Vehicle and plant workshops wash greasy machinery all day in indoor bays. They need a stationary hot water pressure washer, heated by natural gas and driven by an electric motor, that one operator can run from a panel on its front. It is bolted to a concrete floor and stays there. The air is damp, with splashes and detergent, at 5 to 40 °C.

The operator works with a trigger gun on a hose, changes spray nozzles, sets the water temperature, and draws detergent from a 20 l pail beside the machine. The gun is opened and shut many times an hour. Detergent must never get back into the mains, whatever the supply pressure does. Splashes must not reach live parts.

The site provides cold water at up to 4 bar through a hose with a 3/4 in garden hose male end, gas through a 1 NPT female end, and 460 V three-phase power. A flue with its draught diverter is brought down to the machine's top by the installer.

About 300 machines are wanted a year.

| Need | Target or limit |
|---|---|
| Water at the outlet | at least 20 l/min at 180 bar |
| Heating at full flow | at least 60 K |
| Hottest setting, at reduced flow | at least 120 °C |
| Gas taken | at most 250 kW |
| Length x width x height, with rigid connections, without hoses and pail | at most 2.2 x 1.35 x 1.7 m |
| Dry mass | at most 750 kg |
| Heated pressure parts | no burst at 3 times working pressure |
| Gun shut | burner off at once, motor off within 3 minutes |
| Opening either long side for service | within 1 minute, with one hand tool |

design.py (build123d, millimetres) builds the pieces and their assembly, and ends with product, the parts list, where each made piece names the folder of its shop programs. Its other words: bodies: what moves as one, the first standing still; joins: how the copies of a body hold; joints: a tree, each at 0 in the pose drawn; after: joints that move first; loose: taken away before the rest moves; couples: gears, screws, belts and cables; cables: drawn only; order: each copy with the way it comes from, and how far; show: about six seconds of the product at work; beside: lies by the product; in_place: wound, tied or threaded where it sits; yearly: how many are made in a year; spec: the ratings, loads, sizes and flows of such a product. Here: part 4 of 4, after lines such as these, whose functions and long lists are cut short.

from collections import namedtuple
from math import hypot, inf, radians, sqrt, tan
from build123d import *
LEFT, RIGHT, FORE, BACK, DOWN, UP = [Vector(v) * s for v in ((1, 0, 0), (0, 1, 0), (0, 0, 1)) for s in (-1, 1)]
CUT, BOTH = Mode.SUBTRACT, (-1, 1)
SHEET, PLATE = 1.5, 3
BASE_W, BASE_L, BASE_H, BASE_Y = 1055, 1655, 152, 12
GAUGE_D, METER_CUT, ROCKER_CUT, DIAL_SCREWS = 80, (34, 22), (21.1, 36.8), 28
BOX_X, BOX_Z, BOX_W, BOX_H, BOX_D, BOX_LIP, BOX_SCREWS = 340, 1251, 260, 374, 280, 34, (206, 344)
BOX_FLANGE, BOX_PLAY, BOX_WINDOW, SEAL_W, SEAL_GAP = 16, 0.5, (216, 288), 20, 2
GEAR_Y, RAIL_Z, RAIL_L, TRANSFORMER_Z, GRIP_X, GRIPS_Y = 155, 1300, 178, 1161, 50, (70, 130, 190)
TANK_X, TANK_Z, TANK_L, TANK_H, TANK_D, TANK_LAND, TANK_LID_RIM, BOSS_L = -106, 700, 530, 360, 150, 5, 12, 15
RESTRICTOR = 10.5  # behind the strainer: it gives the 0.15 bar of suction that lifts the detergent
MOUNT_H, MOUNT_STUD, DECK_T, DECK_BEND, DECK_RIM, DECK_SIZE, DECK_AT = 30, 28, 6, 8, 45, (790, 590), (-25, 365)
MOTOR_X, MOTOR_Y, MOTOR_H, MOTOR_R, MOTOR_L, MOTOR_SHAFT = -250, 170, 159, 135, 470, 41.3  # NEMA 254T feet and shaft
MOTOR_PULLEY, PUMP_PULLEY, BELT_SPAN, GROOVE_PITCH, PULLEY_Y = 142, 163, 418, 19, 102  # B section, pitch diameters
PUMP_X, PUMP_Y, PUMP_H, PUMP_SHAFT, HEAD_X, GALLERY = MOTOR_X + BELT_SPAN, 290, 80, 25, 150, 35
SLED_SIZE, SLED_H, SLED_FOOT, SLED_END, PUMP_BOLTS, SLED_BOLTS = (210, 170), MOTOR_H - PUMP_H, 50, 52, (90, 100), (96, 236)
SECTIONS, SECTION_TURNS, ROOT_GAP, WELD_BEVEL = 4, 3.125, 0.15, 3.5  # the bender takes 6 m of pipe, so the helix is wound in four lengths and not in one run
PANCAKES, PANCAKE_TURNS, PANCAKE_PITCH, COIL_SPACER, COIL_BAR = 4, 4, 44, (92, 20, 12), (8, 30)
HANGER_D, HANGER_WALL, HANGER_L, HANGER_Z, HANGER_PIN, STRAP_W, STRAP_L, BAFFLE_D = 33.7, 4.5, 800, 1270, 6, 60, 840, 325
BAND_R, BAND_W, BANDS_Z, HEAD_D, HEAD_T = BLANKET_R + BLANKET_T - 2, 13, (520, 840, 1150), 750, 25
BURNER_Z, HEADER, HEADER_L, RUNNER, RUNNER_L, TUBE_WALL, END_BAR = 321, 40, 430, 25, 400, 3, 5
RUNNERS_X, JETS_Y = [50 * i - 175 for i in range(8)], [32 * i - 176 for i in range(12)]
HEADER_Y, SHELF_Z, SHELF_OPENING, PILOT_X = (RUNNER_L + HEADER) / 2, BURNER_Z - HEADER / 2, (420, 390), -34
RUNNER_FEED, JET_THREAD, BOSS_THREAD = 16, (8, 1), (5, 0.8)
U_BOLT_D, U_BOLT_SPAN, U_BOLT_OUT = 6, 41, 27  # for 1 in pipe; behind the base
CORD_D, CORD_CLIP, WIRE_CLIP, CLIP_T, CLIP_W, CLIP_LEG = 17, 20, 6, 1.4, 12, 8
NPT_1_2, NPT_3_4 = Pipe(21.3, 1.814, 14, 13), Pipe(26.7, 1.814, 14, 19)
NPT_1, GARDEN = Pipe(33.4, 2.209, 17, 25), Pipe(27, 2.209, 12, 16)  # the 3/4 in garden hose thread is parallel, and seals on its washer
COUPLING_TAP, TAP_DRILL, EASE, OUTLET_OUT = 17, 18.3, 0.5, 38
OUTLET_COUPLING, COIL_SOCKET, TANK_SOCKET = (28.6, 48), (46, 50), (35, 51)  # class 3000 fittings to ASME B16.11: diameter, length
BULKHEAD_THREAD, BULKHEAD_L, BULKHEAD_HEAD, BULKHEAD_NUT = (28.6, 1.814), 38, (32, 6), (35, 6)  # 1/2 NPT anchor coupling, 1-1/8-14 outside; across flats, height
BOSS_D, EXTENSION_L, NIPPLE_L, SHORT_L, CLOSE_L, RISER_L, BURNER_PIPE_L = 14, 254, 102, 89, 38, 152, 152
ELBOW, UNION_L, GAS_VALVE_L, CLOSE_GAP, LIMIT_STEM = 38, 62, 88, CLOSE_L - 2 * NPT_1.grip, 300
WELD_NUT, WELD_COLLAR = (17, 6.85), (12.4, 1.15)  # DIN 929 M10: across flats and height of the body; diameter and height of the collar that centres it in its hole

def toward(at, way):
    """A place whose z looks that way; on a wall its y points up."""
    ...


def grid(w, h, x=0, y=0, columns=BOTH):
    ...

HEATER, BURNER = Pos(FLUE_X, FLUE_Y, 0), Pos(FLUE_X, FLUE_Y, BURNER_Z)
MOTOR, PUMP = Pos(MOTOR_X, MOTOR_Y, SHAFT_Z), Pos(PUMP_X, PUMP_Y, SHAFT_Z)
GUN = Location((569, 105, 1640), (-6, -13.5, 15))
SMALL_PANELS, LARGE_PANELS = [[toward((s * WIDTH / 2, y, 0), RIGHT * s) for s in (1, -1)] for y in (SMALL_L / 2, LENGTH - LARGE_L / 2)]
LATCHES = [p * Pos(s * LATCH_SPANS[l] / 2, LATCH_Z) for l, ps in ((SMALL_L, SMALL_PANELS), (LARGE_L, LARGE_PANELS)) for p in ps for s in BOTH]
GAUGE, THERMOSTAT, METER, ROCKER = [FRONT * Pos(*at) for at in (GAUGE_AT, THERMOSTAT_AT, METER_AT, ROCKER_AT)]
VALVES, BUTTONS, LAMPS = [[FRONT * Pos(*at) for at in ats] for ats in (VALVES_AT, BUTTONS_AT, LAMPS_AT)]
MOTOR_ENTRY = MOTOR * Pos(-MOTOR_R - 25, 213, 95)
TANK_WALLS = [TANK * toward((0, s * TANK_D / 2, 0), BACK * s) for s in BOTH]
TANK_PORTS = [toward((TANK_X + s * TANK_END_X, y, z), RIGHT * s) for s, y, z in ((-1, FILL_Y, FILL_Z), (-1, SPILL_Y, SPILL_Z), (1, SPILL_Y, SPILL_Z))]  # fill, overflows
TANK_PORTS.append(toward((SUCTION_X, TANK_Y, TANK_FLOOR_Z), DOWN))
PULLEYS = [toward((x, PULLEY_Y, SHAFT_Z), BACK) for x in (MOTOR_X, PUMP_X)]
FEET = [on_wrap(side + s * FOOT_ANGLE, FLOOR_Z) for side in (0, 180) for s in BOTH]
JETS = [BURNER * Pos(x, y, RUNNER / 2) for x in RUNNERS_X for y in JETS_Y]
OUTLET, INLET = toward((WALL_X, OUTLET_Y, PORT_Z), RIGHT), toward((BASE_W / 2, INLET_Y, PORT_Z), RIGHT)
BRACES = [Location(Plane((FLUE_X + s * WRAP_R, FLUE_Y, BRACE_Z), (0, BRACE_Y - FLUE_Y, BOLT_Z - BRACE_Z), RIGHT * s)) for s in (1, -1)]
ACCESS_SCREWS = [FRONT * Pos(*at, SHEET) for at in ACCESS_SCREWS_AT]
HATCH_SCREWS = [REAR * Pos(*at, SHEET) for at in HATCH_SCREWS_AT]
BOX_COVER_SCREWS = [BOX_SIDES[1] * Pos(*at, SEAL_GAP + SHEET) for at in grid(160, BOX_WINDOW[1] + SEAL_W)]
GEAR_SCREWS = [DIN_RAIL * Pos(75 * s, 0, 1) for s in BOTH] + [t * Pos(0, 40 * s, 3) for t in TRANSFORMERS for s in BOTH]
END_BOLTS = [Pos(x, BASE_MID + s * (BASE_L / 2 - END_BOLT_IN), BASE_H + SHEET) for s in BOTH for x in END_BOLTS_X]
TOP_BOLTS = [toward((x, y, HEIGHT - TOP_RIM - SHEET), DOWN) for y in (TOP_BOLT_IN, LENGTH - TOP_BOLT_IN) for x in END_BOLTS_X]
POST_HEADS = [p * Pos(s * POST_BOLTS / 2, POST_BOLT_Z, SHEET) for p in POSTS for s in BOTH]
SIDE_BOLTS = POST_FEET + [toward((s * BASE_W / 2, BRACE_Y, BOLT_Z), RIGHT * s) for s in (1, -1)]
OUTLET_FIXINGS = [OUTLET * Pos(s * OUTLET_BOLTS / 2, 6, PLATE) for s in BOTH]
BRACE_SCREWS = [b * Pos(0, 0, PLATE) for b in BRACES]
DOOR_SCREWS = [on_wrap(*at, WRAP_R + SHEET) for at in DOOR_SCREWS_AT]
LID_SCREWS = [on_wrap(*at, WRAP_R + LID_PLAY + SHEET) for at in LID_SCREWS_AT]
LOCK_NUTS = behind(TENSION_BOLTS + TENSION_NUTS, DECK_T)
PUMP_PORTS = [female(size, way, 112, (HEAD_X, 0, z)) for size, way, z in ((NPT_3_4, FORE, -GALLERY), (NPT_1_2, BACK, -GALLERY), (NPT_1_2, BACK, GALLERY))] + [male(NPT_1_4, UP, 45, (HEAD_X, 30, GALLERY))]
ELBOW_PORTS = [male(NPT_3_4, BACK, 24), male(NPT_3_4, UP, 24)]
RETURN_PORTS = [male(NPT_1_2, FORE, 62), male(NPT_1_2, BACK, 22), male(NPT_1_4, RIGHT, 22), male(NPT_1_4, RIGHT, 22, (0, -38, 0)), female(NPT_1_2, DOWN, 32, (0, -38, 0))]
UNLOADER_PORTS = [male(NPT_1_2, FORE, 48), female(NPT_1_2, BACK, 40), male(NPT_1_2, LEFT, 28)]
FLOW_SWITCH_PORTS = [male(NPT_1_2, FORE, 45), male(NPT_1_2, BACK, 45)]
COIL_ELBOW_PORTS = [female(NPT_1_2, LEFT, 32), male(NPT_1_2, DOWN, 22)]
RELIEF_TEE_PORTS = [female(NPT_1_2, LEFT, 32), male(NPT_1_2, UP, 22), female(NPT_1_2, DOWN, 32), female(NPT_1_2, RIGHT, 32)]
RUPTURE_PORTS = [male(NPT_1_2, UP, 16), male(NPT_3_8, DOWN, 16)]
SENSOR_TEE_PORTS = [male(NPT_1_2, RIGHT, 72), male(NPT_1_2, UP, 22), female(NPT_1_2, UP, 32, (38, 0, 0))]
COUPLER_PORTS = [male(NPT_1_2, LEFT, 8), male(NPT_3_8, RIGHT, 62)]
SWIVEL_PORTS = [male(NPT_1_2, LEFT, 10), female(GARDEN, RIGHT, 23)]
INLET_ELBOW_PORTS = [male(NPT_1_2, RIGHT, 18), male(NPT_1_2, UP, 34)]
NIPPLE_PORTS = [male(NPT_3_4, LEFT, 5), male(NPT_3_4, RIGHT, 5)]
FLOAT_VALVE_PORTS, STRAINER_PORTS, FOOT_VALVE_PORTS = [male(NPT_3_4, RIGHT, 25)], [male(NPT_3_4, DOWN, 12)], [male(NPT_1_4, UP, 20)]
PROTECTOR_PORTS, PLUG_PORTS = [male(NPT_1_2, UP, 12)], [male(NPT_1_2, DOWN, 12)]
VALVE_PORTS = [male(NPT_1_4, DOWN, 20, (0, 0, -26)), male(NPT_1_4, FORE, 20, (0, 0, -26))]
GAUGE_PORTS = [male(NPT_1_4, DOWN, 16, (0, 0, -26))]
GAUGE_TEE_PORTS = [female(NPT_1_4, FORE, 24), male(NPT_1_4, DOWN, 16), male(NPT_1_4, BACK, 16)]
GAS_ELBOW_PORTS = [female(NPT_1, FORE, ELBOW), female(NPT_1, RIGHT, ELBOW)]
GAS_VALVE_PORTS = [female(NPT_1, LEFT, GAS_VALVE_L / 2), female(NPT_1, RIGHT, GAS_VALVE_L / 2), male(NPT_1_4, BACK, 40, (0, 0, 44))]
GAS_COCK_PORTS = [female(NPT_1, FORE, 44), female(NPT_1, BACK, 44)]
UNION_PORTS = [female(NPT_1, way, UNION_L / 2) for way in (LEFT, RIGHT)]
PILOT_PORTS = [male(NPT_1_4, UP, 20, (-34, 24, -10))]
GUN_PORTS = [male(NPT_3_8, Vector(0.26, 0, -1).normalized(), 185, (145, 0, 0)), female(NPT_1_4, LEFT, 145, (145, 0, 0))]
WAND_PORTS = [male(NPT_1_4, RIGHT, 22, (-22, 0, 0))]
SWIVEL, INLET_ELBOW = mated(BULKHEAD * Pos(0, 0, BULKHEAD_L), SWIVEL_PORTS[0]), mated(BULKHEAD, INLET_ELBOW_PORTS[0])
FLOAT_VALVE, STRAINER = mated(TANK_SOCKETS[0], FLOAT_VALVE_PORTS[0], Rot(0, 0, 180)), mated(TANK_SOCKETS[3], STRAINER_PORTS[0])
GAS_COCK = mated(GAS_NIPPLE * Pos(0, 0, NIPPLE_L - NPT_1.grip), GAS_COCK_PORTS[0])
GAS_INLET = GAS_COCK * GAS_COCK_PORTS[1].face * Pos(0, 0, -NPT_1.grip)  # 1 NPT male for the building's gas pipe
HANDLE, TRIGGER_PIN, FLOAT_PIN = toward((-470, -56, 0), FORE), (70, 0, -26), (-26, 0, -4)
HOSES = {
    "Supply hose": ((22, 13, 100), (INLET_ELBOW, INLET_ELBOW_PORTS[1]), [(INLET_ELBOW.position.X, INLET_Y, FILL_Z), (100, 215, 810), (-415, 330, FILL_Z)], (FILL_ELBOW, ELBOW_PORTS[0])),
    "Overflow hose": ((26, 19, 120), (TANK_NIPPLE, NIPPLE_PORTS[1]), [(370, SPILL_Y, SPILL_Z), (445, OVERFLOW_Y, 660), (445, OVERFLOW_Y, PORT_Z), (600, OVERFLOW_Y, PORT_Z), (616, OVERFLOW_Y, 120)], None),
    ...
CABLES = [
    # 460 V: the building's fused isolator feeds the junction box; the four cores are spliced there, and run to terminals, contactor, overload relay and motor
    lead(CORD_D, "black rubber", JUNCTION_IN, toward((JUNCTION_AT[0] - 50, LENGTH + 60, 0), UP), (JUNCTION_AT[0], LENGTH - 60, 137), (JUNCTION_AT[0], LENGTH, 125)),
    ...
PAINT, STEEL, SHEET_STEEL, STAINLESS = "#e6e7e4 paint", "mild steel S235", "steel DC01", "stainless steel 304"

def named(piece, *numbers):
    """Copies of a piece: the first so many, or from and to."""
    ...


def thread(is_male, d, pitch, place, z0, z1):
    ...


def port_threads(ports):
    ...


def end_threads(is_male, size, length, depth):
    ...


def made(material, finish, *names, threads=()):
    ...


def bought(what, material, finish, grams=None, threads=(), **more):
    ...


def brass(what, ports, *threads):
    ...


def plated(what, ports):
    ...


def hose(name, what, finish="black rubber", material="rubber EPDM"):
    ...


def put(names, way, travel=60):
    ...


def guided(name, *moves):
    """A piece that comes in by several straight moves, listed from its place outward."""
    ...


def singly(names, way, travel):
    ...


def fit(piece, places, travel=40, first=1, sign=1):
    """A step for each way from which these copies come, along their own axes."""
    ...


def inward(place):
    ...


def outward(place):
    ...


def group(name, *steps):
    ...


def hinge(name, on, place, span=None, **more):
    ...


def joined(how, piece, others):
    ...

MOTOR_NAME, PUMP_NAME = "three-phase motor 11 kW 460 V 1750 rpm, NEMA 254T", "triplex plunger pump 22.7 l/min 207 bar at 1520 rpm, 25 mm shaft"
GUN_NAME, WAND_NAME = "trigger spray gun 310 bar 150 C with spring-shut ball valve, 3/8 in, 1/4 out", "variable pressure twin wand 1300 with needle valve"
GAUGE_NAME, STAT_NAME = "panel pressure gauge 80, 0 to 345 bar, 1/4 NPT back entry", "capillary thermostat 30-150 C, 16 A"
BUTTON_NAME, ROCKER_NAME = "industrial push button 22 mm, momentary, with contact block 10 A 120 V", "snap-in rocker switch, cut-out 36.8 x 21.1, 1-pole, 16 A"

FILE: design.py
LATCH_NAME, VALVE_NAME = "quarter-turn compression latch 19 mm, grip 30", "panel needle valve 1/4 NPT 345 bar with cross handle"
FLOAT_NAME, COCK_NAME, LAMP_NAME = "float valve 3/4 NPT, 40 l/min at 4 bar, with stem and float", "gas cock 1 NPT", "panel indicator lamp 12 mm, neon, 125 V, green"
BOX_NAME, GRIP_NAME = "steel junction box 2 x 4 in with cover", "strain relief cord grip 3/4 NPT with locknut"
BULKHEAD_NAME = "anchor coupling 1/2 NPT, 1-1/8-14 outside, with washer and locknut"
SIDES = named("Small side panel", 2) + named("Large side panel", 2)
SIDE_BODIES = [f"{size} {side} panel" for size in ("small", "large") for side in ("right", "left")]
COIL_RUN = ["Coil socket-1", *named("Coil section", SECTIONS), *named("Coil pancake", PANCAKES), "Coil socket-2"]
SPACER_PAIRS = [named("Coil spacer", 2 * i + 1, 2 * i + 2) for i in range(PANCAKES)]
COARSE = {6: 1, 8: 1.25, 10: 1.5}
NOZZLES = {f"{colour} nozzle": angle for colour, angle in (("Red", 0), ("Yellow", 15), ("Green", 25), ("White", 40))}
GUN_AXES = [(GUN * Pos(v)).position - GUN.position for v in (RIGHT, BACK, UP)]

product = {
    "name": "Stationary gas-fired hot water pressure washer",
    "yearly": 300,
    "pieces": {
        **made(STEEL, PAINT, "Floor", "Right skid", "Left skid", "Middle skid", "Valve stand", "Gas bracket", "Post", "Platform", "Pump rail", "Retainer", "Brace", "Left brace"),
        **made(SHEET_STEEL, PAINT, "Front panel", "Rear panel", "Top panel", "Pulley cover", "Burner cover", "Small side panel", "Large side panel", "Electrical box", "Box side", "Box frame", "Box cover"),

        **made(SHEET_STEEL, "silver paint", "Wrap", "Burner door", "Wrap lid", "Flue collar"),  # the heater's paints are silicone, for 600 C
        **made(STEEL, "silver paint", "Wrap foot", "Burner shelf"),
        "Shelf clip": made(STEEL, "silver paint", "Wrap foot")["Wrap foot"],
        **made(STEEL, "black paint", "Coil section", "Coil pancake"),
        **made(STEEL, "black paint", "Coil spacer", "Coil strap", "Coil bar", "Coil hanger"),
        **made(STAINLESS, "black paint", "Baffle"),
        **made(STEEL, "black paint", "Burner header", "Burner end bar", "Header cap", "Pilot bracket"),
        **made(STEEL, "black paint", "Burner runner", threads=[thread(False, *JET_THREAD, Pos(x, 0, RUNNER / 2), 0, -TUBE_WALL) for x in JETS_Y]),
        **made(STAINLESS, "stainless steel", "Tank boss", threads=[thread(False, *BOSS_THREAD, Pos(), 0, BOSS_L)]),
        **made(STAINLESS, "stainless steel", "Outlet plate", "Tank trough", "Tank wall", "Tank lid", "Heat shield"),
        "Burner pipe": bought("pipe nipple 1 NPT x 6 in, threaded one end", "mild steel", "black paint", threads=end_threads(True, NPT_1, BURNER_PIPE_L, 20)[:1]),
        "Coil socket": bought("forged reducing coupling, 1 in socket weld x 1/2 NPT, ASME B16.11", "mild steel", "black paint", threads=end_threads(False, NPT_1_2, COIL_SOCKET[1], COUPLING_TAP)[:1]),
        "Outlet coupling": bought("pipe coupling 1/2 NPT, class 3000, ASME B16.11", STAINLESS, "stainless steel", threads=end_threads(False, NPT_1_2, OUTLET_COUPLING[1], COUPLING_TAP)),
        "Tank socket": bought("pipe coupling 3/4 NPT, ASME B16.11", STAINLESS, "stainless steel", threads=end_threads(False, NPT_3_4, TANK_SOCKET[1], COUPLING_TAP)),
        **{name: bought(f"self-adhesive sponge strip {w} x 3", "foam", "black rubber") for name, w in (("Sponge strip", 13), ("Box seal", 13), ("Cover seal", SEAL_W))},
        "Latch barrel": bought(LATCH_NAME, "zinc", "chrome", threads=[thread(True, 19, 1, Pos(), 0, -22)]),
        "Latch nut": bought(LATCH_NAME, "steel", "zinc steel", threads=[thread(False, 19, 1, Pos(), -SHEET, -SHEET - 4)]),
        "Latch cam": bought(LATCH_NAME, "steel", "zinc steel"),
        "Insulation blanket": bought("ceramic fibre blanket 25 mm, 1260 C, two turns", "ceramic fibre felt", "white", 10000),
        "Blanket band": bought("stainless strapping 13 x 0.5 with buckle", STAINLESS, "stainless steel", flexible=True),
        "Head insulation": bought(f"rigid ceramic fibre board, disc {HEAD_D} x {HEAD_T}, 1260 C", "ceramic fibre board", "white", 2900),
        "Burner jet": bought("atmospheric gas jet no. 54, 1.4 mm, 2.2 kW", "brass", "brass", threads=[thread(True, *JET_THREAD, Pos(), 0, -6)]),
        "Pilot igniter": bought("gas pilot with spark and flame rod", "stainless steel", "stainless steel", 120, port_threads(PILOT_PORTS) + [thread(False, 5, 0.8, Pos(9 * s, 24), 0, -12) for s in BOTH]),
        "Gas elbow": bought("malleable elbow 1 NPT", "cast iron", "blackened steel", threads=port_threads(GAS_ELBOW_PORTS)),
        "Gas union": bought("malleable ground-joint union 1 NPT", "cast iron", "blackened steel", threads=port_threads(UNION_PORTS)),
        "Close nipple": bought("close nipple 1 NPT x 1.5 in", "steel", "black paint", threads=end_threads(True, NPT_1, CLOSE_L, CLOSE_L / 2)),
        "Short nipple": bought("pipe nipple 1 NPT x 3.5 in", "steel", "black paint", threads=end_threads(True, NPT_1, SHORT_L, 20)),
        "Gas nipple": bought("pipe nipple 1 NPT x 4 in", "steel", "black paint", threads=end_threads(True, NPT_1, NIPPLE_L, 20)),
        "Gas inlet": bought("pipe nipple 1 NPT x 4 in", "steel", "black paint", threads=end_threads(True, NPT_1, NIPPLE_L, 20)[1:]),  # its other thread goes into the building's pipe
        "Gas riser": bought("pipe nipple 1 NPT x 6 in", "steel", "black paint", threads=end_threads(True, NPT_1, RISER_L, 20)),
        "Gas valve": bought("combination gas solenoid valve 1 NPT 24 V with regulator and pilot outlet", "aluminium", "aluminium", 2200, port_threads(GAS_VALVE_PORTS) + [thread(False, 8, 1.25, Pos(), -40, -25)]),
        "Gas cock": brass(COCK_NAME, GAS_COCK_PORTS),
        "Gas cock plug": bought(COCK_NAME, "brass", "yellow paint"),
        "Ignition control": bought("spark ignition control 24 V with flame sensing", "PA6-GF30 V0", "grey plastic", 400, [thread(False, 5, 0.8, Pos(50 * s, 0), 0, 14) for s in BOTH]),
        "Rubber mount": bought(f"rubber buffer mount 50 x 30 M10, two studs {MOUNT_STUD} mm", "rubber", "black rubber", 160,
                               [thread(True, 10, 1.5, Pos(), *z) for z in ((0, -MOUNT_STUD), (MOUNT_H, MOUNT_H + MOUNT_STUD))]),
        "Motor": bought(MOTOR_NAME, "steel", "grey paint", 85000, [thread(False, 26.7, 1.814, MOTOR.inverse() * MOTOR_ENTRY, 0, -10)]),
        "Motor shaft": bought(MOTOR_NAME, "steel", "steel"),
        "Pump": bought(PUMP_NAME, "brass", "dark blue paint", 15000, port_threads(PUMP_PORTS) + [thread(False, 10, 1.5, Pos(*at, -PUMP_H), 0, 18) for at in grid(*PUMP_BOLTS)]),
        "Pump shaft": bought(PUMP_NAME, "steel", "steel"),  # it runs in the crankcase's oil
        **{name: bought(f"V-belt pulley, 3 B grooves, pitch diameter {d}, keyed bore {bore}", "cast iron", "dark grey paint", threads=[thread(False, 8, 1.25, toward((0, 0, 41), BACK), bore / 2 + rise, bore / 2 + rise + 11)])
           for name, d, bore, rise in (("Motor pulley", MOTOR_PULLEY, MOTOR_SHAFT, 4), ("Pump pulley", PUMP_PULLEY, PUMP_SHAFT, 3))},
        "Belt": bought("V-belt BX50, 17 x 11, inside length 1270", "rubber", "black rubber", 240, flexible=True),
        **{name: brass("elbow 3/4 NPT male", ELBOW_PORTS) for name in ("Pump elbow", "Tank elbow")},
        "Return tee": brass("tee 1/2 NPT with two 1/4 ports", RETURN_PORTS),
        "Pump protector": brass("thermal relief valve 1/2 NPT 63 C", PROTECTOR_PORTS),
        "Unloader": brass("unloader valve 30 l/min 250 bar", UNLOADER_PORTS),
        "Flow switch": brass("reed flow switch 1/2 NPT 310 bar, 24 V 3 A", FLOW_SWITCH_PORTS),
        "Coil nipple": bought(f"pipe nipple 1/2 NPT x {EXTENSION_L}, schedule 80", "steel", "zinc steel", threads=end_threads(True, NPT_1_2, EXTENSION_L, 17)),
        "Coil elbow": plated("street elbow 1/2 NPT 345 bar", COIL_ELBOW_PORTS),
        "Relief tee": plated("street cross 1/2 NPT 345 bar", RELIEF_TEE_PORTS),
        "Rupture disk": brass("rupture disk 483 bar, 1/2 NPT", RUPTURE_PORTS),  # under half the pressure at which the hoses burst, 1100 bar
        "Sensor tee": plated("manifold tee 1/2 NPT 345 bar", SENSOR_TEE_PORTS),
        "Thermostat bulb": brass("thermostat bulb in its gland 1/2 NPT", PLUG_PORTS),
        "Limit switch": brass(f"immersion thermal cut-out 135 C, self-resetting, stainless stem 6 x {LIMIT_STEM}, 1/2 NPT 345 bar, 24 V", PLUG_PORTS),
        "Quick coupling": brass("quick coupling 3/8 in 275 bar, nipple and socket", COUPLER_PORTS),
        "Inlet coupling": brass(BULKHEAD_NAME, [], *end_threads(False, NPT_1_2, BULKHEAD_L, COUPLING_TAP), thread(True, *BULKHEAD_THREAD, Pos(), BULKHEAD_L - BULKHEAD_HEAD[1], 0)),
        "Inlet washer": brass(BULKHEAD_NAME, []),
        "Inlet nut": brass(BULKHEAD_NAME, [], thread(False, *BULKHEAD_THREAD, Pos(), -PLATE, -PLATE - BULKHEAD_NUT[1])),
        "Inlet swivel": brass("swivel 3/4 garden hose female x 1/2 NPT", SWIVEL_PORTS),
        "Inlet screen": bought("garden hose washer 3/4 in with cone screen", "rubber EPDM", "black rubber"),
        "Inlet elbow": brass("elbow 1/2 NPT male", INLET_ELBOW_PORTS),
        "Tank nipple": brass("hex nipple 3/4 NPT", NIPPLE_PORTS),
        "Float valve": brass(FLOAT_NAME, FLOAT_VALVE_PORTS),
        "Float": bought(FLOAT_NAME, "HDPE", "white plastic", 150),
        "Strainer": bought(f"basket strainer 3/4 NPT with {RESTRICTOR} mm restrictor", "stainless steel", "stainless steel", threads=port_threads(STRAINER_PORTS)),
        "Foot valve": brass("chemical foot strainer 1/4 NPT with ball check valve", FOOT_VALVE_PORTS),
        "DIN rail": bought(f"DIN rail 35 x 7.5 x {RAIL_L}", "steel", "zinc steel"),
        "Contactor": bought("contactor 32 A, coil 120 V, with overload relay 21 A", "PA6-GF30 V0", "dark grey plastic", 750),
        "Timer": bought("time delay relay 120 V, 2 min", "PA6-GF30 V0", "grey plastic", 120),
        "Terminal block": bought("terminal block 4-pole 600 V 50 A", "PA6-GF30 V0", "grey plastic", 100),
        "Control transformer": bought("transformer 460/120 V 100 VA with primary and secondary fuses", "steel", "dark grey paint", 1900),
        "Burner transformer": bought("transformer 120/24 V 50 VA with thermal fuse", "steel", "dark grey paint", 1300),
        "Cord grip": bought(GRIP_NAME, "PA6", "black plastic", threads=[thread(True, 26.7, 1.814, Pos(), 0, -9)]),
        "Grip nut": bought(GRIP_NAME, "steel", "zinc steel", threads=[thread(False, 26.7, 1.814, Pos(), -SHEET, -SHEET - 4)]),
        "Junction box": bought(BOX_NAME, "steel", "zinc steel"),
        "Junction cover": bought(BOX_NAME, "steel", "zinc steel"),
        **{name: bought(f"nylon loop clamp for a {d} mm bundle, M5", "PA6", "black plastic") for name, d in (("Cord clip", CORD_CLIP), ("Wire clip", WIRE_CLIP))},
        "Gauge": bought(GAUGE_NAME, "stainless steel", "white paint", 300, port_threads(GAUGE_PORTS) + [thread(True, GAUGE_D, 1.5, Pos(), 0, -20)]),
        "Gauge needle": bought(GAUGE_NAME, "aluminium", "black paint"),
        "Gauge window": bought(GAUGE_NAME, "PC", "clear"),
        "Gauge ring": bought("clamp ring M80 x 1.5 for a panel gauge", "steel", "zinc steel", threads=[thread(False, GAUGE_D, 1.5, Pos(), -SHEET, -10)]),
        "Gauge tee": plated("tee 1/4 NPT 345 bar", GAUGE_TEE_PORTS),
        "Thermostat": bought(STAT_NAME, "bakelite", "white plastic", 70, [thread(False, 4, 0.7, Pos(s * DIAL_SCREWS / 2, 0), -SHEET, -9) for s in BOTH]),  # its threads are in a steel bridge
        "Thermostat dial": bought(STAT_NAME, "aluminium", "aluminium"),
        "Thermostat knob": bought(STAT_NAME, "ABS", "black plastic"),
        "Needle valve": brass(VALVE_NAME, VALVE_PORTS, thread(True, 16, 1, Pos(), 0, 16)),
        "Valve nut": brass("panel nut M16 x 1", [], thread(False, 16, 1, Pos(), 0, 6)),
        "Valve handle": bought(VALVE_NAME, "aluminium", "aluminium"),
        "Button barrel": bought(BUTTON_NAME, "PA6", "chrome", threads=[thread(True, 22, 1.5, Pos(), 0, -14)]),
        "Start button": bought(BUTTON_NAME, "PC", "green plastic"),
        "Stop button": bought(BUTTON_NAME, "PC", "red plastic"),
        **{name: bought(BUTTON_NAME, "PA6-GF30 V0", "grey plastic", threads=[thread(False, 22, 1.5, Pos(), -SHEET, -16)]) for name in ("Start contact", "Stop contact")},  # 1 NO and 1 NC
        "Hour meter": bought("snap-in hour meter 120 V", "PC V0", "black plastic"),
        "Burner switch": bought(ROCKER_NAME, "PA6", "black plastic"),
        "Burner rocker": bought(ROCKER_NAME, "PA6", "black plastic"),
        "Lamp": bought(LAMP_NAME, "PC", "green plastic", threads=[thread(True, 12, 1, Pos(), 0, -30)]),
        "Lamp nut": brass(LAMP_NAME, [], thread(False, 12, 1, Pos(), -SHEET, -SHEET - 3)),
        "Grommet": bought("rubber grommet for a 16 mm hole, 16 x 11, 1.5 mm panel", "rubber", "black rubber", flexible=True),
        **{name: bought(f"quick-connect nozzle size 7, {angle} degrees", "stainless steel", f"{name.split()[0].lower()} plastic", 20) for name, angle in NOZZLES.items()},
        "Spray gun": bought(GUN_NAME, "PA6-GF30", "dark grey plastic", 650, port_threads(GUN_PORTS)),
        "Trigger": bought(GUN_NAME, "PA6-GF30", "dark grey plastic"),
        "Wand": bought(WAND_NAME, "stainless steel", "stainless steel", 1100, port_threads(WAND_PORTS)),
        **{f"Wand {part}": bought(WAND_NAME, "PA6-GF30", "dark grey plastic", 130) for part in ("sleeve", "shroud", "handle")},
        **hose("Supply hose", "push-on hose 1/2 in 20 bar with swivels"),
        **hose("Overflow hose", "wire helix drain hose 3/4 in with swivel"),
        **hose("Left overflow hose", "wire helix drain hose 3/4 in with swivel"),
        **hose("Suction hose", "wire helix suction hose 1 in with 3/4 swivels"),
        **hose("Bypass hose", "push-on hose 1/2 in 20 bar with swivels"),
        **hose("Relief hose", "push-on hose 3/8 in with swivel"),
        **hose("Coil feed hose", "two-wire braid hose 1/2 in 275 bar"),
        **hose("Hot water hose", "two-wire braid hose 1/2 in 275 bar 150 C"),
        **hose("Steam feed hose", "two-wire braid hose 1/4 in 345 bar"),
        **hose("Gauge hose", "two-wire braid hose 1/4 in 345 bar"),
        **hose("Steam return hose", "push-on hose 1/4 in 20 bar with swivels"),
        **hose("Detergent line", "soft chemical hose 1/4 in with swivels", "white plastic", "TPE"),
        **hose("Detergent tube", "soft chemical hose 1/4 x 1/2 in with swivels", "white plastic", "TPE"),

        **hose("Pilot tube", "pre-bent aluminium pilot tube with compression nuts", "aluminium", "aluminium"),
        **hose("Pressure hose", "two-wire braid pressure hose 3/8 in 275 bar 150 C with bend guards"),
        "Pail": bought("detergent pail 20 l", "HDPE", "white plastic", prop=True),
        **{name: {"bought": size} for size, names in {
            "ISO7045 M5x8": ("Cover screw", "Front screw", "Cord clip screw"), "ISO7045 M5x12": ("Ignition screw", "Junction screw", "Box cover screw"), "ISO7045 M4x8": ("Dial screw",),
            "TAPPING 4.8x9.5": ("Box screw", "Junction cover screw", "Wire clip screw"), "TAPPING 6.3x16": ("Wrap screw",),
            "ISO4017 M6x16": ("Outlet bolt",), "ISO4017 M8x35": ("Side bolt",), "ISO4017 M10x100": ("Tension bolt",),
            "ISO4032 M5": ("Earth nut", "Junction nut"), "ISO4032 M10": ("Tension nut", "Lock nut"), "ISO4026 M8x10": ("Set screw",),
            "CLINCH M5": ("Small clinch nut",), "CLINCH M6": ("Large clinch nut",), "STUD M5x16": ("Earth stud",)}.items() for name in names},
        **{name: bought(f"serrated hex flange bolt M{d} x {length}, class 8.8, DIN 6921", "steel, class 8.8", "zinc steel", threads=[thread(True, d, COARSE[d], Pos(), 0, -length)])
           for name, d, length in (("Panel bolt", 6, 12), ("Frame bolt", 8, 16), ("Pump bolt", 10, 20), ("Platform bolt", 10, 25))},
        **{name: bought(f"serrated flange nut M{d}, class 8, DIN 6923", "steel, class 8", "zinc steel", threads=[thread(False, d, COARSE[d], Pos(), 0, d)])
           for name, d in (("Outlet nut", 6), ("U-bolt nut", 6), ("Side nut", 8), ("Frame nut", 8), ("Mount nut", 10))},
        "Platform nut": bought("hexagon weld nut M10, DIN 929", "mild steel", PAINT, threads=[thread(False, 10, COARSE[10], Pos(), -WELD_COLLAR[1], WELD_NUT[1])]),
        "U-bolt": bought("U-bolt M6 for 1 in pipe", "steel", "zinc steel", threads=[thread(True, U_BOLT_D, COARSE[U_BOLT_D], Pos(s * U_BOLT_SPAN / 2, 0), 8, -15) for s in BOTH]),
        "Hanger pin": bought("slotted spring pin ISO 8752 6 x 50", "spring steel", "blackened steel"),  # 6.5 across until it is driven in
        "Toothed washer": bought("toothed lock washer DIN 6797 A 5.3", "steel", "zinc steel"),
        "Post washer": bought("plain washer 8.4 x 16 x 2", "steel", "zinc steel"),
        "Brace washer": bought("large or penny washer ISO7093 M8, 24 x 2, zinc steel", "steel", "zinc steel"),
        "Spacer": bought("spacer sleeve 8.4 x 16 x 15", "steel", "zinc steel"),
    },
    "bodies": {
        "frame": [],
        "motor": ["Motor shaft-1", "Motor pulley-1", "Set screw-1"], "pump": ["Pump shaft-1", "Pump pulley-1", "Set screw-2"],
        "start": ["Start button-1"], "stop": ["Stop button-1"], "burner switch": ["Burner rocker-1"], "thermostat": ["Thermostat knob-1"],
        "detergent valve": ["Valve handle-1"], "steam valve": ["Valve handle-2"], "gauge": ["Gauge needle-1"], "gas cock": ["Gas cock plug-1"],
        "float": ["Float-1"], "trigger": ["Trigger-1"], "wand handle": ["Wand handle-1"],
        **{body: [SIDES[i], *named("Latch barrel", 2 * i + 1, 2 * i + 2), *named("Latch nut", 2 * i + 1, 2 * i + 2)] for i, body in enumerate(SIDE_BODIES)},
        **{f"latch {i}": [f"Latch cam-{i}"] for i in range(1, len(LATCHES) + 1)},
    },
    "joins": [
        # MIG welds, stitched on the base and the wrap, and tight all round on the burner; the stainless pieces are TIG welded, the nuts projection welded
        *joined("weld", "Floor-1", ["Right skid-1", "Left skid-1", "Middle skid-1", "Valve stand-1", "Gas bracket-1"]),
        *joined("weld", "Platform-1", named("Platform nut", 10)),
        *joined("weld", "Wrap-1", named("Wrap foot", 4) + named("Shelf clip", 4)), *joined("weld", "Burner shelf-1", named("Shelf clip", 4)),
        *joined("weld", "Electrical box-1", ["Box side-1", "Box frame-1"]),
        ["Flue collar-1", "Wrap lid-1", "weld"], ["Outlet plate-1", "Outlet coupling-1", "weld"],
        # butt welds, and fillet welds at the sockets; each is made with its turn wedged 50 clear of the next, before the spacers and straps go on
        *[[a, b, "weld"] for a, b in zip(COIL_RUN, COIL_RUN[1:])],
        *[join for strap in named("Coil strap", 2) for join in joined("weld", strap, [*named("Coil section", SECTIONS), "Coil bar-1"])],
        *[join for i, pair in enumerate(SPACER_PAIRS, 1) for piece in (f"Coil pancake-{i}", f"Coil pancake-{i + 1}" if i < PANCAKES else "Coil bar-1") for join in joined("weld", piece, pair)],
        ["Baffle-1", f"Coil pancake-{PANCAKES}", "weld"],
        *joined("weld", "Burner header-1", [*named("Burner runner", 8), *named("Header cap", 2), "Burner pipe-1", "Pilot bracket-1"]),
        *joined("weld", "Burner end bar-1", named("Burner runner", 8)),
        *joined("weld", "Tank trough-1", named("Tank wall", 2) + named("Tank socket", 4)), *joined("weld", "Tank wall-1", named("Tank boss", 6)),
        *[["Tank lid-1", rim, "rests"] for rim in ("Tank trough-1", *named("Tank wall", 2))],
        *joined("press", "Coil hanger-1", named("Hanger pin", 4)),
        *joined("press", "Front panel-1", [*named("Small clinch nut", 6), "Earth stud-2"]), *joined("press", "Rear panel-1", [*named("Small clinch nut", 7, 10), "Earth stud-3"]),
        *joined("press", "Electrical box-1", [*named("Small clinch nut", 11, 14), "Earth stud-1"]), *joined("press", "Box frame-1", named("Small clinch nut", 15, 18)),
        *joined("press", "Post-1", named("Small clinch nut", 19, 22)),
        *joined("press", "Floor-1", [*named("Large clinch nut", 6), *named("Small clinch nut", 23, 27), "Earth stud-4"]), *joined("press", "Top panel-1", named("Large clinch nut", 7, 12)),
        *[[f"{name}-1", f"Grommet-{i}", "press"] for i, name in enumerate(NOZZLES, 1)],
        *joined("snap", "Front panel-1", ["Hour meter-1", "Burner switch-1", *named("Grommet", 5)]),
        *joined("snap", "DIN rail-1", ["Contactor-1", "Timer-1", "Terminal block-1"]),
        ["Inlet screen-1", "Inlet swivel-1", "press"], *joined("glue", "Top panel-1", named("Sponge strip", 2)),
        ["Box seal-1", "Box side-1", "glue"], *joined("glue", "Box frame-1", ["Box seal-2", "Cover seal-1"]),
        *joined("tie", "Insulation blanket-1", named("Blanket band", len(BANDS_Z))), ["Insulation blanket-1", "Burner shelf-1", "rests"],
        *[["Head insulation-1", seat, "rests"] for seat in ("Insulation blanket-1", *named("Coil strap", 2))],
    ],
    "joints": [
        hinge("motor", "frame", PULLEYS[0]), hinge("pump", "frame", PULLEYS[1]),
        *[{"name": name, "type": "slide", "on": "frame", "moves": name, "at": b.position, "axis": BACK, "range": [0, 4]} for name, b in zip(("start", "stop"), BUTTONS)],
        hinge("burner switch", "frame", toward(ROCKER.position, RIGHT), [0, 16], holds_by=["Burner rocker-1", "Burner switch-1"]),
        hinge("thermostat", "frame", toward(THERMOSTAT.position, BACK), [0, 270], holds_by=["Thermostat knob-1", "Thermostat-1"]),
        *[hinge(name, "frame", VALVES[i], [0, 1080], holds_by=[f"Valve handle-{i + 1}", f"Needle valve-{i + 1}"]) for i, name in enumerate(("detergent valve", "steam valve"))],
        hinge("gauge", "frame", toward(GAUGE.position, BACK), [0, 270], holds_by="load"),
        hinge("gas cock", "frame", GAS_COCK, [0, 90], holds_by=["Gas cock plug-1", "Gas cock-1"]),
        hinge("float", "frame", FLOAT_VALVE * toward(FLOAT_PIN, FORE), [0, 20], holds_by="load"),
        hinge("trigger", "frame", GUN * toward(TRIGGER_PIN, FORE), [0, 11], holds_by="hand"),
        hinge("wand handle", "frame", GUN * HANDLE, [0, 720], holds_by=["Wand handle-1", "Wand-1"]),
        # once its latches are turned, a side panel only stands on the base's tabs and is lifted away
        *[{"name": body, "type": "slide", "on": "frame", "moves": body, "at": place.position + UP * BASE_H, "axis": Vector(0.3 * (-1) ** i, 0, 1).normalized(), "range": [0, 60],
           "loose": True, "after": {f"latch {2 * i + k}": 90 for k in (1, 2)}} for i, (body, place) in enumerate(zip(SIDE_BODIES, SMALL_PANELS + LARGE_PANELS))],
        *[hinge(f"latch {i + 1}", SIDE_BODIES[i // 2], place, [0, 90], holds_by=[f"Latch cam-{i + 1}", f"Latch barrel-{i + 1}"]) for i, place in enumerate(LATCHES)],
    ],
    "couples": [{"follows": "pump", "drive": "motor", "between": ["Pump pulley-1", "Motor pulley-1"], "belt": "Belt-2"}],
    "cables": CABLES,
    "beside": ["Pail-1"],
    "spec": {
        "grams": 640000, "volts": 460, "watts": 11000,  # the motor's; the burner takes 211 kW of gas
        "mates": [["Gas inlet-1", "1 NPT"], ["Outlet coupling-1", "1/2 NPT"]],
        "hot": {"Pilot igniter-1": 600, "Flue collar-1": 250, "Coil section-1": 180},
        "loads": [{"in": name, "bar": 207} for name in ("Coil section-1", "Coil pancake-1", "Coil socket-1", "Outlet coupling-1")],
        "flows": [
            {"of": "water", "bar": 4, "in": SWIVEL.position, "out": FLOAT_VALVE.position + DOWN * 5, "bore": 8},
            {"of": "water", "bar": 207, "in": TANK_PORTS[3].position, "out": OUTLET.position, "bore": 8},
            {"of": "gas", "bar": 0.02, "in": GAS_INLET.position + BACK * (NIPPLE_L - 10), "out": JETS[0].position + DOWN * 12, "open": {"gas cock": 0}, "shut": {"gas cock": 90}, "bore": 3},
            {"of": "gas", "bar": 0.02, "in": GAS_INLET.position + BACK * (NIPPLE_L - 10), "out": BURNER.position + BACK * HEADER_Y, "open": {"gas cock": 0}, "shut": {"gas cock": 90}, "bore": 3},
        ],
    },
    "order": [
        put("Floor-1", UP), put(["Right skid-1", "Left skid-1", "Middle skid-1"], DOWN, 200), put("Valve stand-1", UP), put("Gas bracket-1", BACK),
        put([*named("Large clinch nut", 6), *named("Small clinch nut", 23, 27)], DOWN, 8), put("Earth stud-4", DOWN, 20),
        put(named("Cord clip", 5, 9), UP), put(named("Cord clip screw", 5, 9), UP),  # the clips' screws are tightened once the cables lie in them
        group("outlet", put("Outlet coupling-1", UP), put("Outlet plate-1", LEFT)), guided("@outlet", LEFT * 45, UP * 200), *fit("Outlet bolt", OUTLET_FIXINGS),
        put(named("Outlet nut", 2), LEFT, 14), guided("Sensor tee-1", LEFT * 35, UP * 200), put("Thermostat bulb-1", UP),
        put("Inlet washer-1", RIGHT), put("Inlet coupling-1", RIGHT), guided("Inlet nut-1", LEFT * 30, UP * 200),
        guided("Inlet elbow-1", LEFT * 16, UP * 200),  # the coupling is turned onto the elbow, and then its nut is tightened
        put(["Inlet swivel-1", "Quick coupling-1"], RIGHT), put("Inlet screen-1", RIGHT),
        put("Junction box-1", UP), put(named("Junction screw", 2), UP), put(named("Junction nut", 2), DOWN, 20), put("Toothed washer-4", UP), put("Earth nut-4", UP),
        put(named("Cord grip", 4, 4), FORE, 15), put(named("Cord grip", 5, 5), BACK, 15),
        put("Grip nut-4", BACK, 12), put("Grip nut-5", FORE, 12), put("Junction cover-1", UP), put(named("Junction cover screw", 2), UP),
        group("coil", *singly(named("Coil section", SECTIONS), UP, 150),
              *[step for i, pair in enumerate(SPACER_PAIRS, 1) for step in (put(f"Coil pancake-{i}", UP, 100), put(pair, UP))],
              put(named("Coil socket", 2), RIGHT, 20), put("Baffle-1", UP), put("Coil bar-1", UP), put("Coil strap-1", RIGHT), put("Coil strap-2", LEFT),
              {"put": ["Insulation blanket-1"], "in_place": "wound"}, {"put": named("Blanket band", len(BANDS_Z)), "in_place": "wound"}),
        group("burner", put("Burner header-1", UP), put(named("Burner runner", 8), FORE), put("Burner end bar-1", FORE), put([*named("Header cap", 2), "Pilot bracket-1"], UP),
              put("Burner pipe-1", BACK), put(named("Burner jet", len(JETS)), UP, 15), put("Pilot igniter-1", UP), put(named("Ignition screw", 3, 4), BACK),
              put("Gas elbow-1", BACK), *singly(("Short nipple-1", "Gas union-1", "Close nipple-1", "Gas valve-1", "Close nipple-2", "Gas union-2", "Close nipple-3", "Gas elbow-2"), RIGHT, 60),
              *singly(("Gas riser-1", "Gas elbow-3"), DOWN, 60), put("Gas nipple-1", BACK)),
        group("lid", put("Wrap lid-1", UP), put("Flue collar-1", UP)),
        group("heater", put("Wrap-1", UP), *fit("Wrap foot", FEET), put(named("Shelf clip", 4), DOWN, 200), put("Burner shelf-1", UP, 1100), put("@coil", UP, 1100),
              put("Coil hanger-1", LEFT, HANGER_L + 20), put(named("Hanger pin", 4), UP), put(named("Coil nipple", 2), RIGHT, 300), put(["Relief tee-1", "Coil elbow-1"], RIGHT), put("Rupture disk-1", DOWN),
              put("Limit switch-1", RIGHT, LIMIT_STEM + 30), put("Head insulation-1", UP), put("@lid", UP), put("@burner", BACK, 650), guided("Burner door-1", BACK * 6, DOWN * 140, BACK * 200), *fit("Wrap screw", LID_SCREWS + DOOR_SCREWS)),
        put("Heat shield-1", UP), put("@heater", UP, 100), *singly(named("Frame bolt", 4), UP, 60), put(named("Frame nut", 4), DOWN, 20),
        put("Frame bolt-9", DOWN, 20), put("U-bolt-1", UP), put(named("U-bolt nut", 2), DOWN, 20), put("Pilot tube-1", BACK, 330),
        group("pump unit", put(["Pump-1", "Pump shaft-1"], UP), put("Pump rail-1", DOWN), put(named("Pump bolt", 4), DOWN), put(["Pump elbow-1", "Pump pulley-1"], FORE, 120),
              put("Set screw-2", UP), put(["Return tee-1", "Unloader-1"], BACK), put("Flow switch-1", BACK), put("Pump protector-1", DOWN)),
        group("drive", put("Platform-1", UP), put(named("Platform nut", 10), DOWN), put(named("Rubber mount", 6), DOWN), put(named("Mount nut", 7, 12), UP), put("@pump unit", UP, 100), put("Retainer-1", RIGHT),
              *singly(named("Platform bolt", 5, 10), UP, 28), *[guided(f"Lock nut-{i}", FORE * (LOCK_NUTS[i - 1].position.Y - 110), RIGHT * 150) for i in (2, 4, 1, 3)],
              put(named("Tension bolt", 2), RIGHT, 120), put(named("Tension nut", 2), LEFT, 220),
              put(["Motor-1", "Motor shaft-1"], UP), put("Motor pulley-1", FORE, 120), put("Set screw-1", UP), *[guided(f"Platform bolt-{i}", UP * 30, RIGHT * 45 * (-1) ** i, UP * 400) for i in range(1, 5)],
              put(named("Cord grip", 6, 6), UP), {"put": named("Belt", 3), "in_place": "wound"}),
        put("@drive", UP, 100), put(named("Mount nut", 6), DOWN),
        group("right post", put("Post-1", UP), put(named("Small clinch nut", 19, 22), RIGHT)),
        put("@right post", UP, 100), put("Post-2", UP, 100), *[guided(name, outward(b) * 10, UP * 60, outward(b) * 200) for name, b in zip(("Brace-1", "Left brace-1"), BRACES)],
        put(named("Spacer", 6), UP), *fit("Post washer", SIDE_BOLTS[:4]), *fit("Brace washer", SIDE_BOLTS[4:]),
        *fit("Side bolt", SIDE_BOLTS), *fit("Side nut", SIDE_BOLTS, 15, sign=-1), *fit("Wrap screw", BRACE_SCREWS, first=8),
        put(named("Cord clip", 4), LEFT), put(named("Cord clip screw", 4), LEFT),
        group("tank", put("Tank trough-1", UP), *fit("Tank socket", TANK_PORTS), *fit("Tank wall", TANK_WALLS), put(named("Tank boss", 6), FORE),
              put("Tank nipple-1", RIGHT), put(named("Tank elbow", 2), LEFT), put("Tank elbow-3", DOWN), put("Strainer-1", UP, TANK_H), put(["Float valve-1", "Float-1"], RIGHT, 25), put("Tank lid-1", UP)),
        group("box frame", put("Box frame-1", UP), put(named("Small clinch nut", 15, 18), LEFT)),
        group("switchgear", put("Electrical box-1", UP), put(named("Small clinch nut", 11, 14), BACK, 10), put("Earth stud-1", DOWN, 20), put("Box side-1", LEFT), put("@box frame", RIGHT),
              put("Toothed washer-1", UP), put("Earth nut-1", UP), put(["DIN rail-1", "Control transformer-1", "Burner transformer-1"], RIGHT, BOX_W),
              *fit("Box screw", GEAR_SCREWS, 15), put(named("Cord grip", 3), DOWN), *[guided(nut, UP * 60, RIGHT * 150) for nut in named("Grip nut", 3)], put(named("Box seal", 2), FORE), put("Cover seal-1", RIGHT)),
        group("front", put("Front panel-1", UP), put(named("Small clinch nut", 6), BACK), put("Earth stud-2", RIGHT), put("Toothed washer-2", LEFT), put("Earth nut-2", LEFT),
              put(named("Wire clip", 2), LEFT), put(named("Wire clip screw", 2), LEFT),
              put(named("Grommet", 5), FORE), put(["Gauge-1", "Gauge needle-1", "Gauge window-1"], FORE, 80), put("Gauge ring-1", BACK),
              put(["Thermostat-1", *named("Needle valve", 2)], BACK), put(["Thermostat dial-1", *named("Valve nut", 2)], FORE), put(named("Dial screw", 2), FORE), put(["Thermostat knob-1", *named("Valve handle", 2)], FORE),
              put("Gauge tee-1", BACK), put([*named("Button barrel", 2), *named("Lamp", 2), "Hour meter-1"], FORE), put(["Start button-1", "Stop button-1"], FORE), put(["Burner switch-1", "Burner rocker-1"], FORE),
              put(["Start contact-1", "Stop contact-1", *named("Lamp nut", 2)], BACK), put("@tank", BACK), put("@switchgear", BACK, 100), put(named("Front screw", 10), FORE)),
        put("@front", FORE, 400), put(["Contactor-1", "Timer-1", "Terminal block-1"], RIGHT),
        group("rear", put("Rear panel-1", UP), put(named("Small clinch nut", 7, 10), FORE), put("Earth stud-3", RIGHT), put("Toothed washer-3", LEFT), put("Earth nut-3", LEFT),
              put(named("Wire clip", 3, 4), LEFT), put(named("Wire clip screw", 3, 4), LEFT), put("Ignition control-1", FORE), put(named("Ignition screw", 2), BACK)),
        put("@rear", BACK, 200), put(["Gas cock-1", "Gas cock plug-1"], BACK), put("Gas inlet-1", BACK),
        *[guided(f"Panel bolt-{i}", UP * 20, inward(p) * 25, outward(p) * 100) if p.position.X else guided(f"Panel bolt-{i}", UP * 120, inward(p) * -100) for i, p in enumerate(END_BOLTS, 1)],
        group("top", put("Top panel-1", UP), put(named("Large clinch nut", 7, 12), UP, 8), put("Sponge strip-1", RIGHT), put("Sponge strip-2", LEFT)),
        put("@top", UP, 100), *[guided(f"Panel bolt-{i}", DOWN * 45, inward(p) * 80, outward(p) * 600) for i, p in enumerate(TOP_BOLTS, 7)], *fit("Frame bolt", POST_HEADS, first=5),
        *[guided(f"Frame nut-{i}", outward(p) * -40, DOWN * 100, FORE * 100, outward(p) * 100) for i, p in enumerate(POST_HEADS, 5)],
        guided("Box cover-1", RIGHT * 5, BACK * 60, RIGHT * 60), *fit("Box cover screw", BOX_COVER_SCREWS, 15),  # after the wiring
        put("Pulley cover-1", FORE), put("Burner cover-1", BACK), *fit("Cover screw", ACCESS_SCREWS + HATCH_SCREWS), put([f"{name}-1" for name in NOZZLES], FORE),
        *[{"put": [f"{name}-1"], "in_place": "threaded"} for name in HOSES if name not in ("Pilot tube", "Pressure hose")],
        *[step for i, (side, body) in enumerate(zip(SIDES, SIDE_BODIES)) for step in (
            group(body, put(side, UP), *[put(named(f"Latch {part}", 2 * i + 1, 2 * i + 2), RIGHT * s * (-1) ** i) for part, s in (("barrel", 1), ("nut", -1), ("cam", -1))]),
            put(f"@{body}", (0.3 * (-1) ** i, 0, 1), 200))],
        {"put": ["Pressure hose-1"], "in_place": "threaded"}, put(["Spray gun-1", "Trigger-1"], GUN_AXES[2] - GUN_AXES[0] * 0.26),
        put(["Wand-1", "Wand sleeve-1", "Wand shroud-1", "Wand handle-1"], -GUN_AXES[0]), put("Foot valve-1", DOWN), put("Pail-1", DOWN, 400),
    ],

    "show": [
        {"move": {"start": 4}, "seconds": 0.4}, {"move": {"start": 0}, "light": True, "seconds": 0.3},
        {"move": {"motor": 720, "thermostat": 180, "detergent valve": 360}, "seconds": 1.3, "steady": True},
        {"move": {"motor": 1080, "burner switch": 16}, "seconds": 0.6, "steady": True},
        {"move": {"motor": 1560, "trigger": 11, "gauge": 162, "float": 12}, "seconds": 0.8, "steady": True},
        {"move": {"motor": 2520, "wand handle": 360, "gauge": 60}, "seconds": 1.6, "steady": True},
        {"move": {"motor": 3000, "trigger": 0, "gauge": 0, "float": 0}, "seconds": 0.8, "steady": True},
        {"move": {"stop": 4}, "seconds": 0.4},
    ],
}
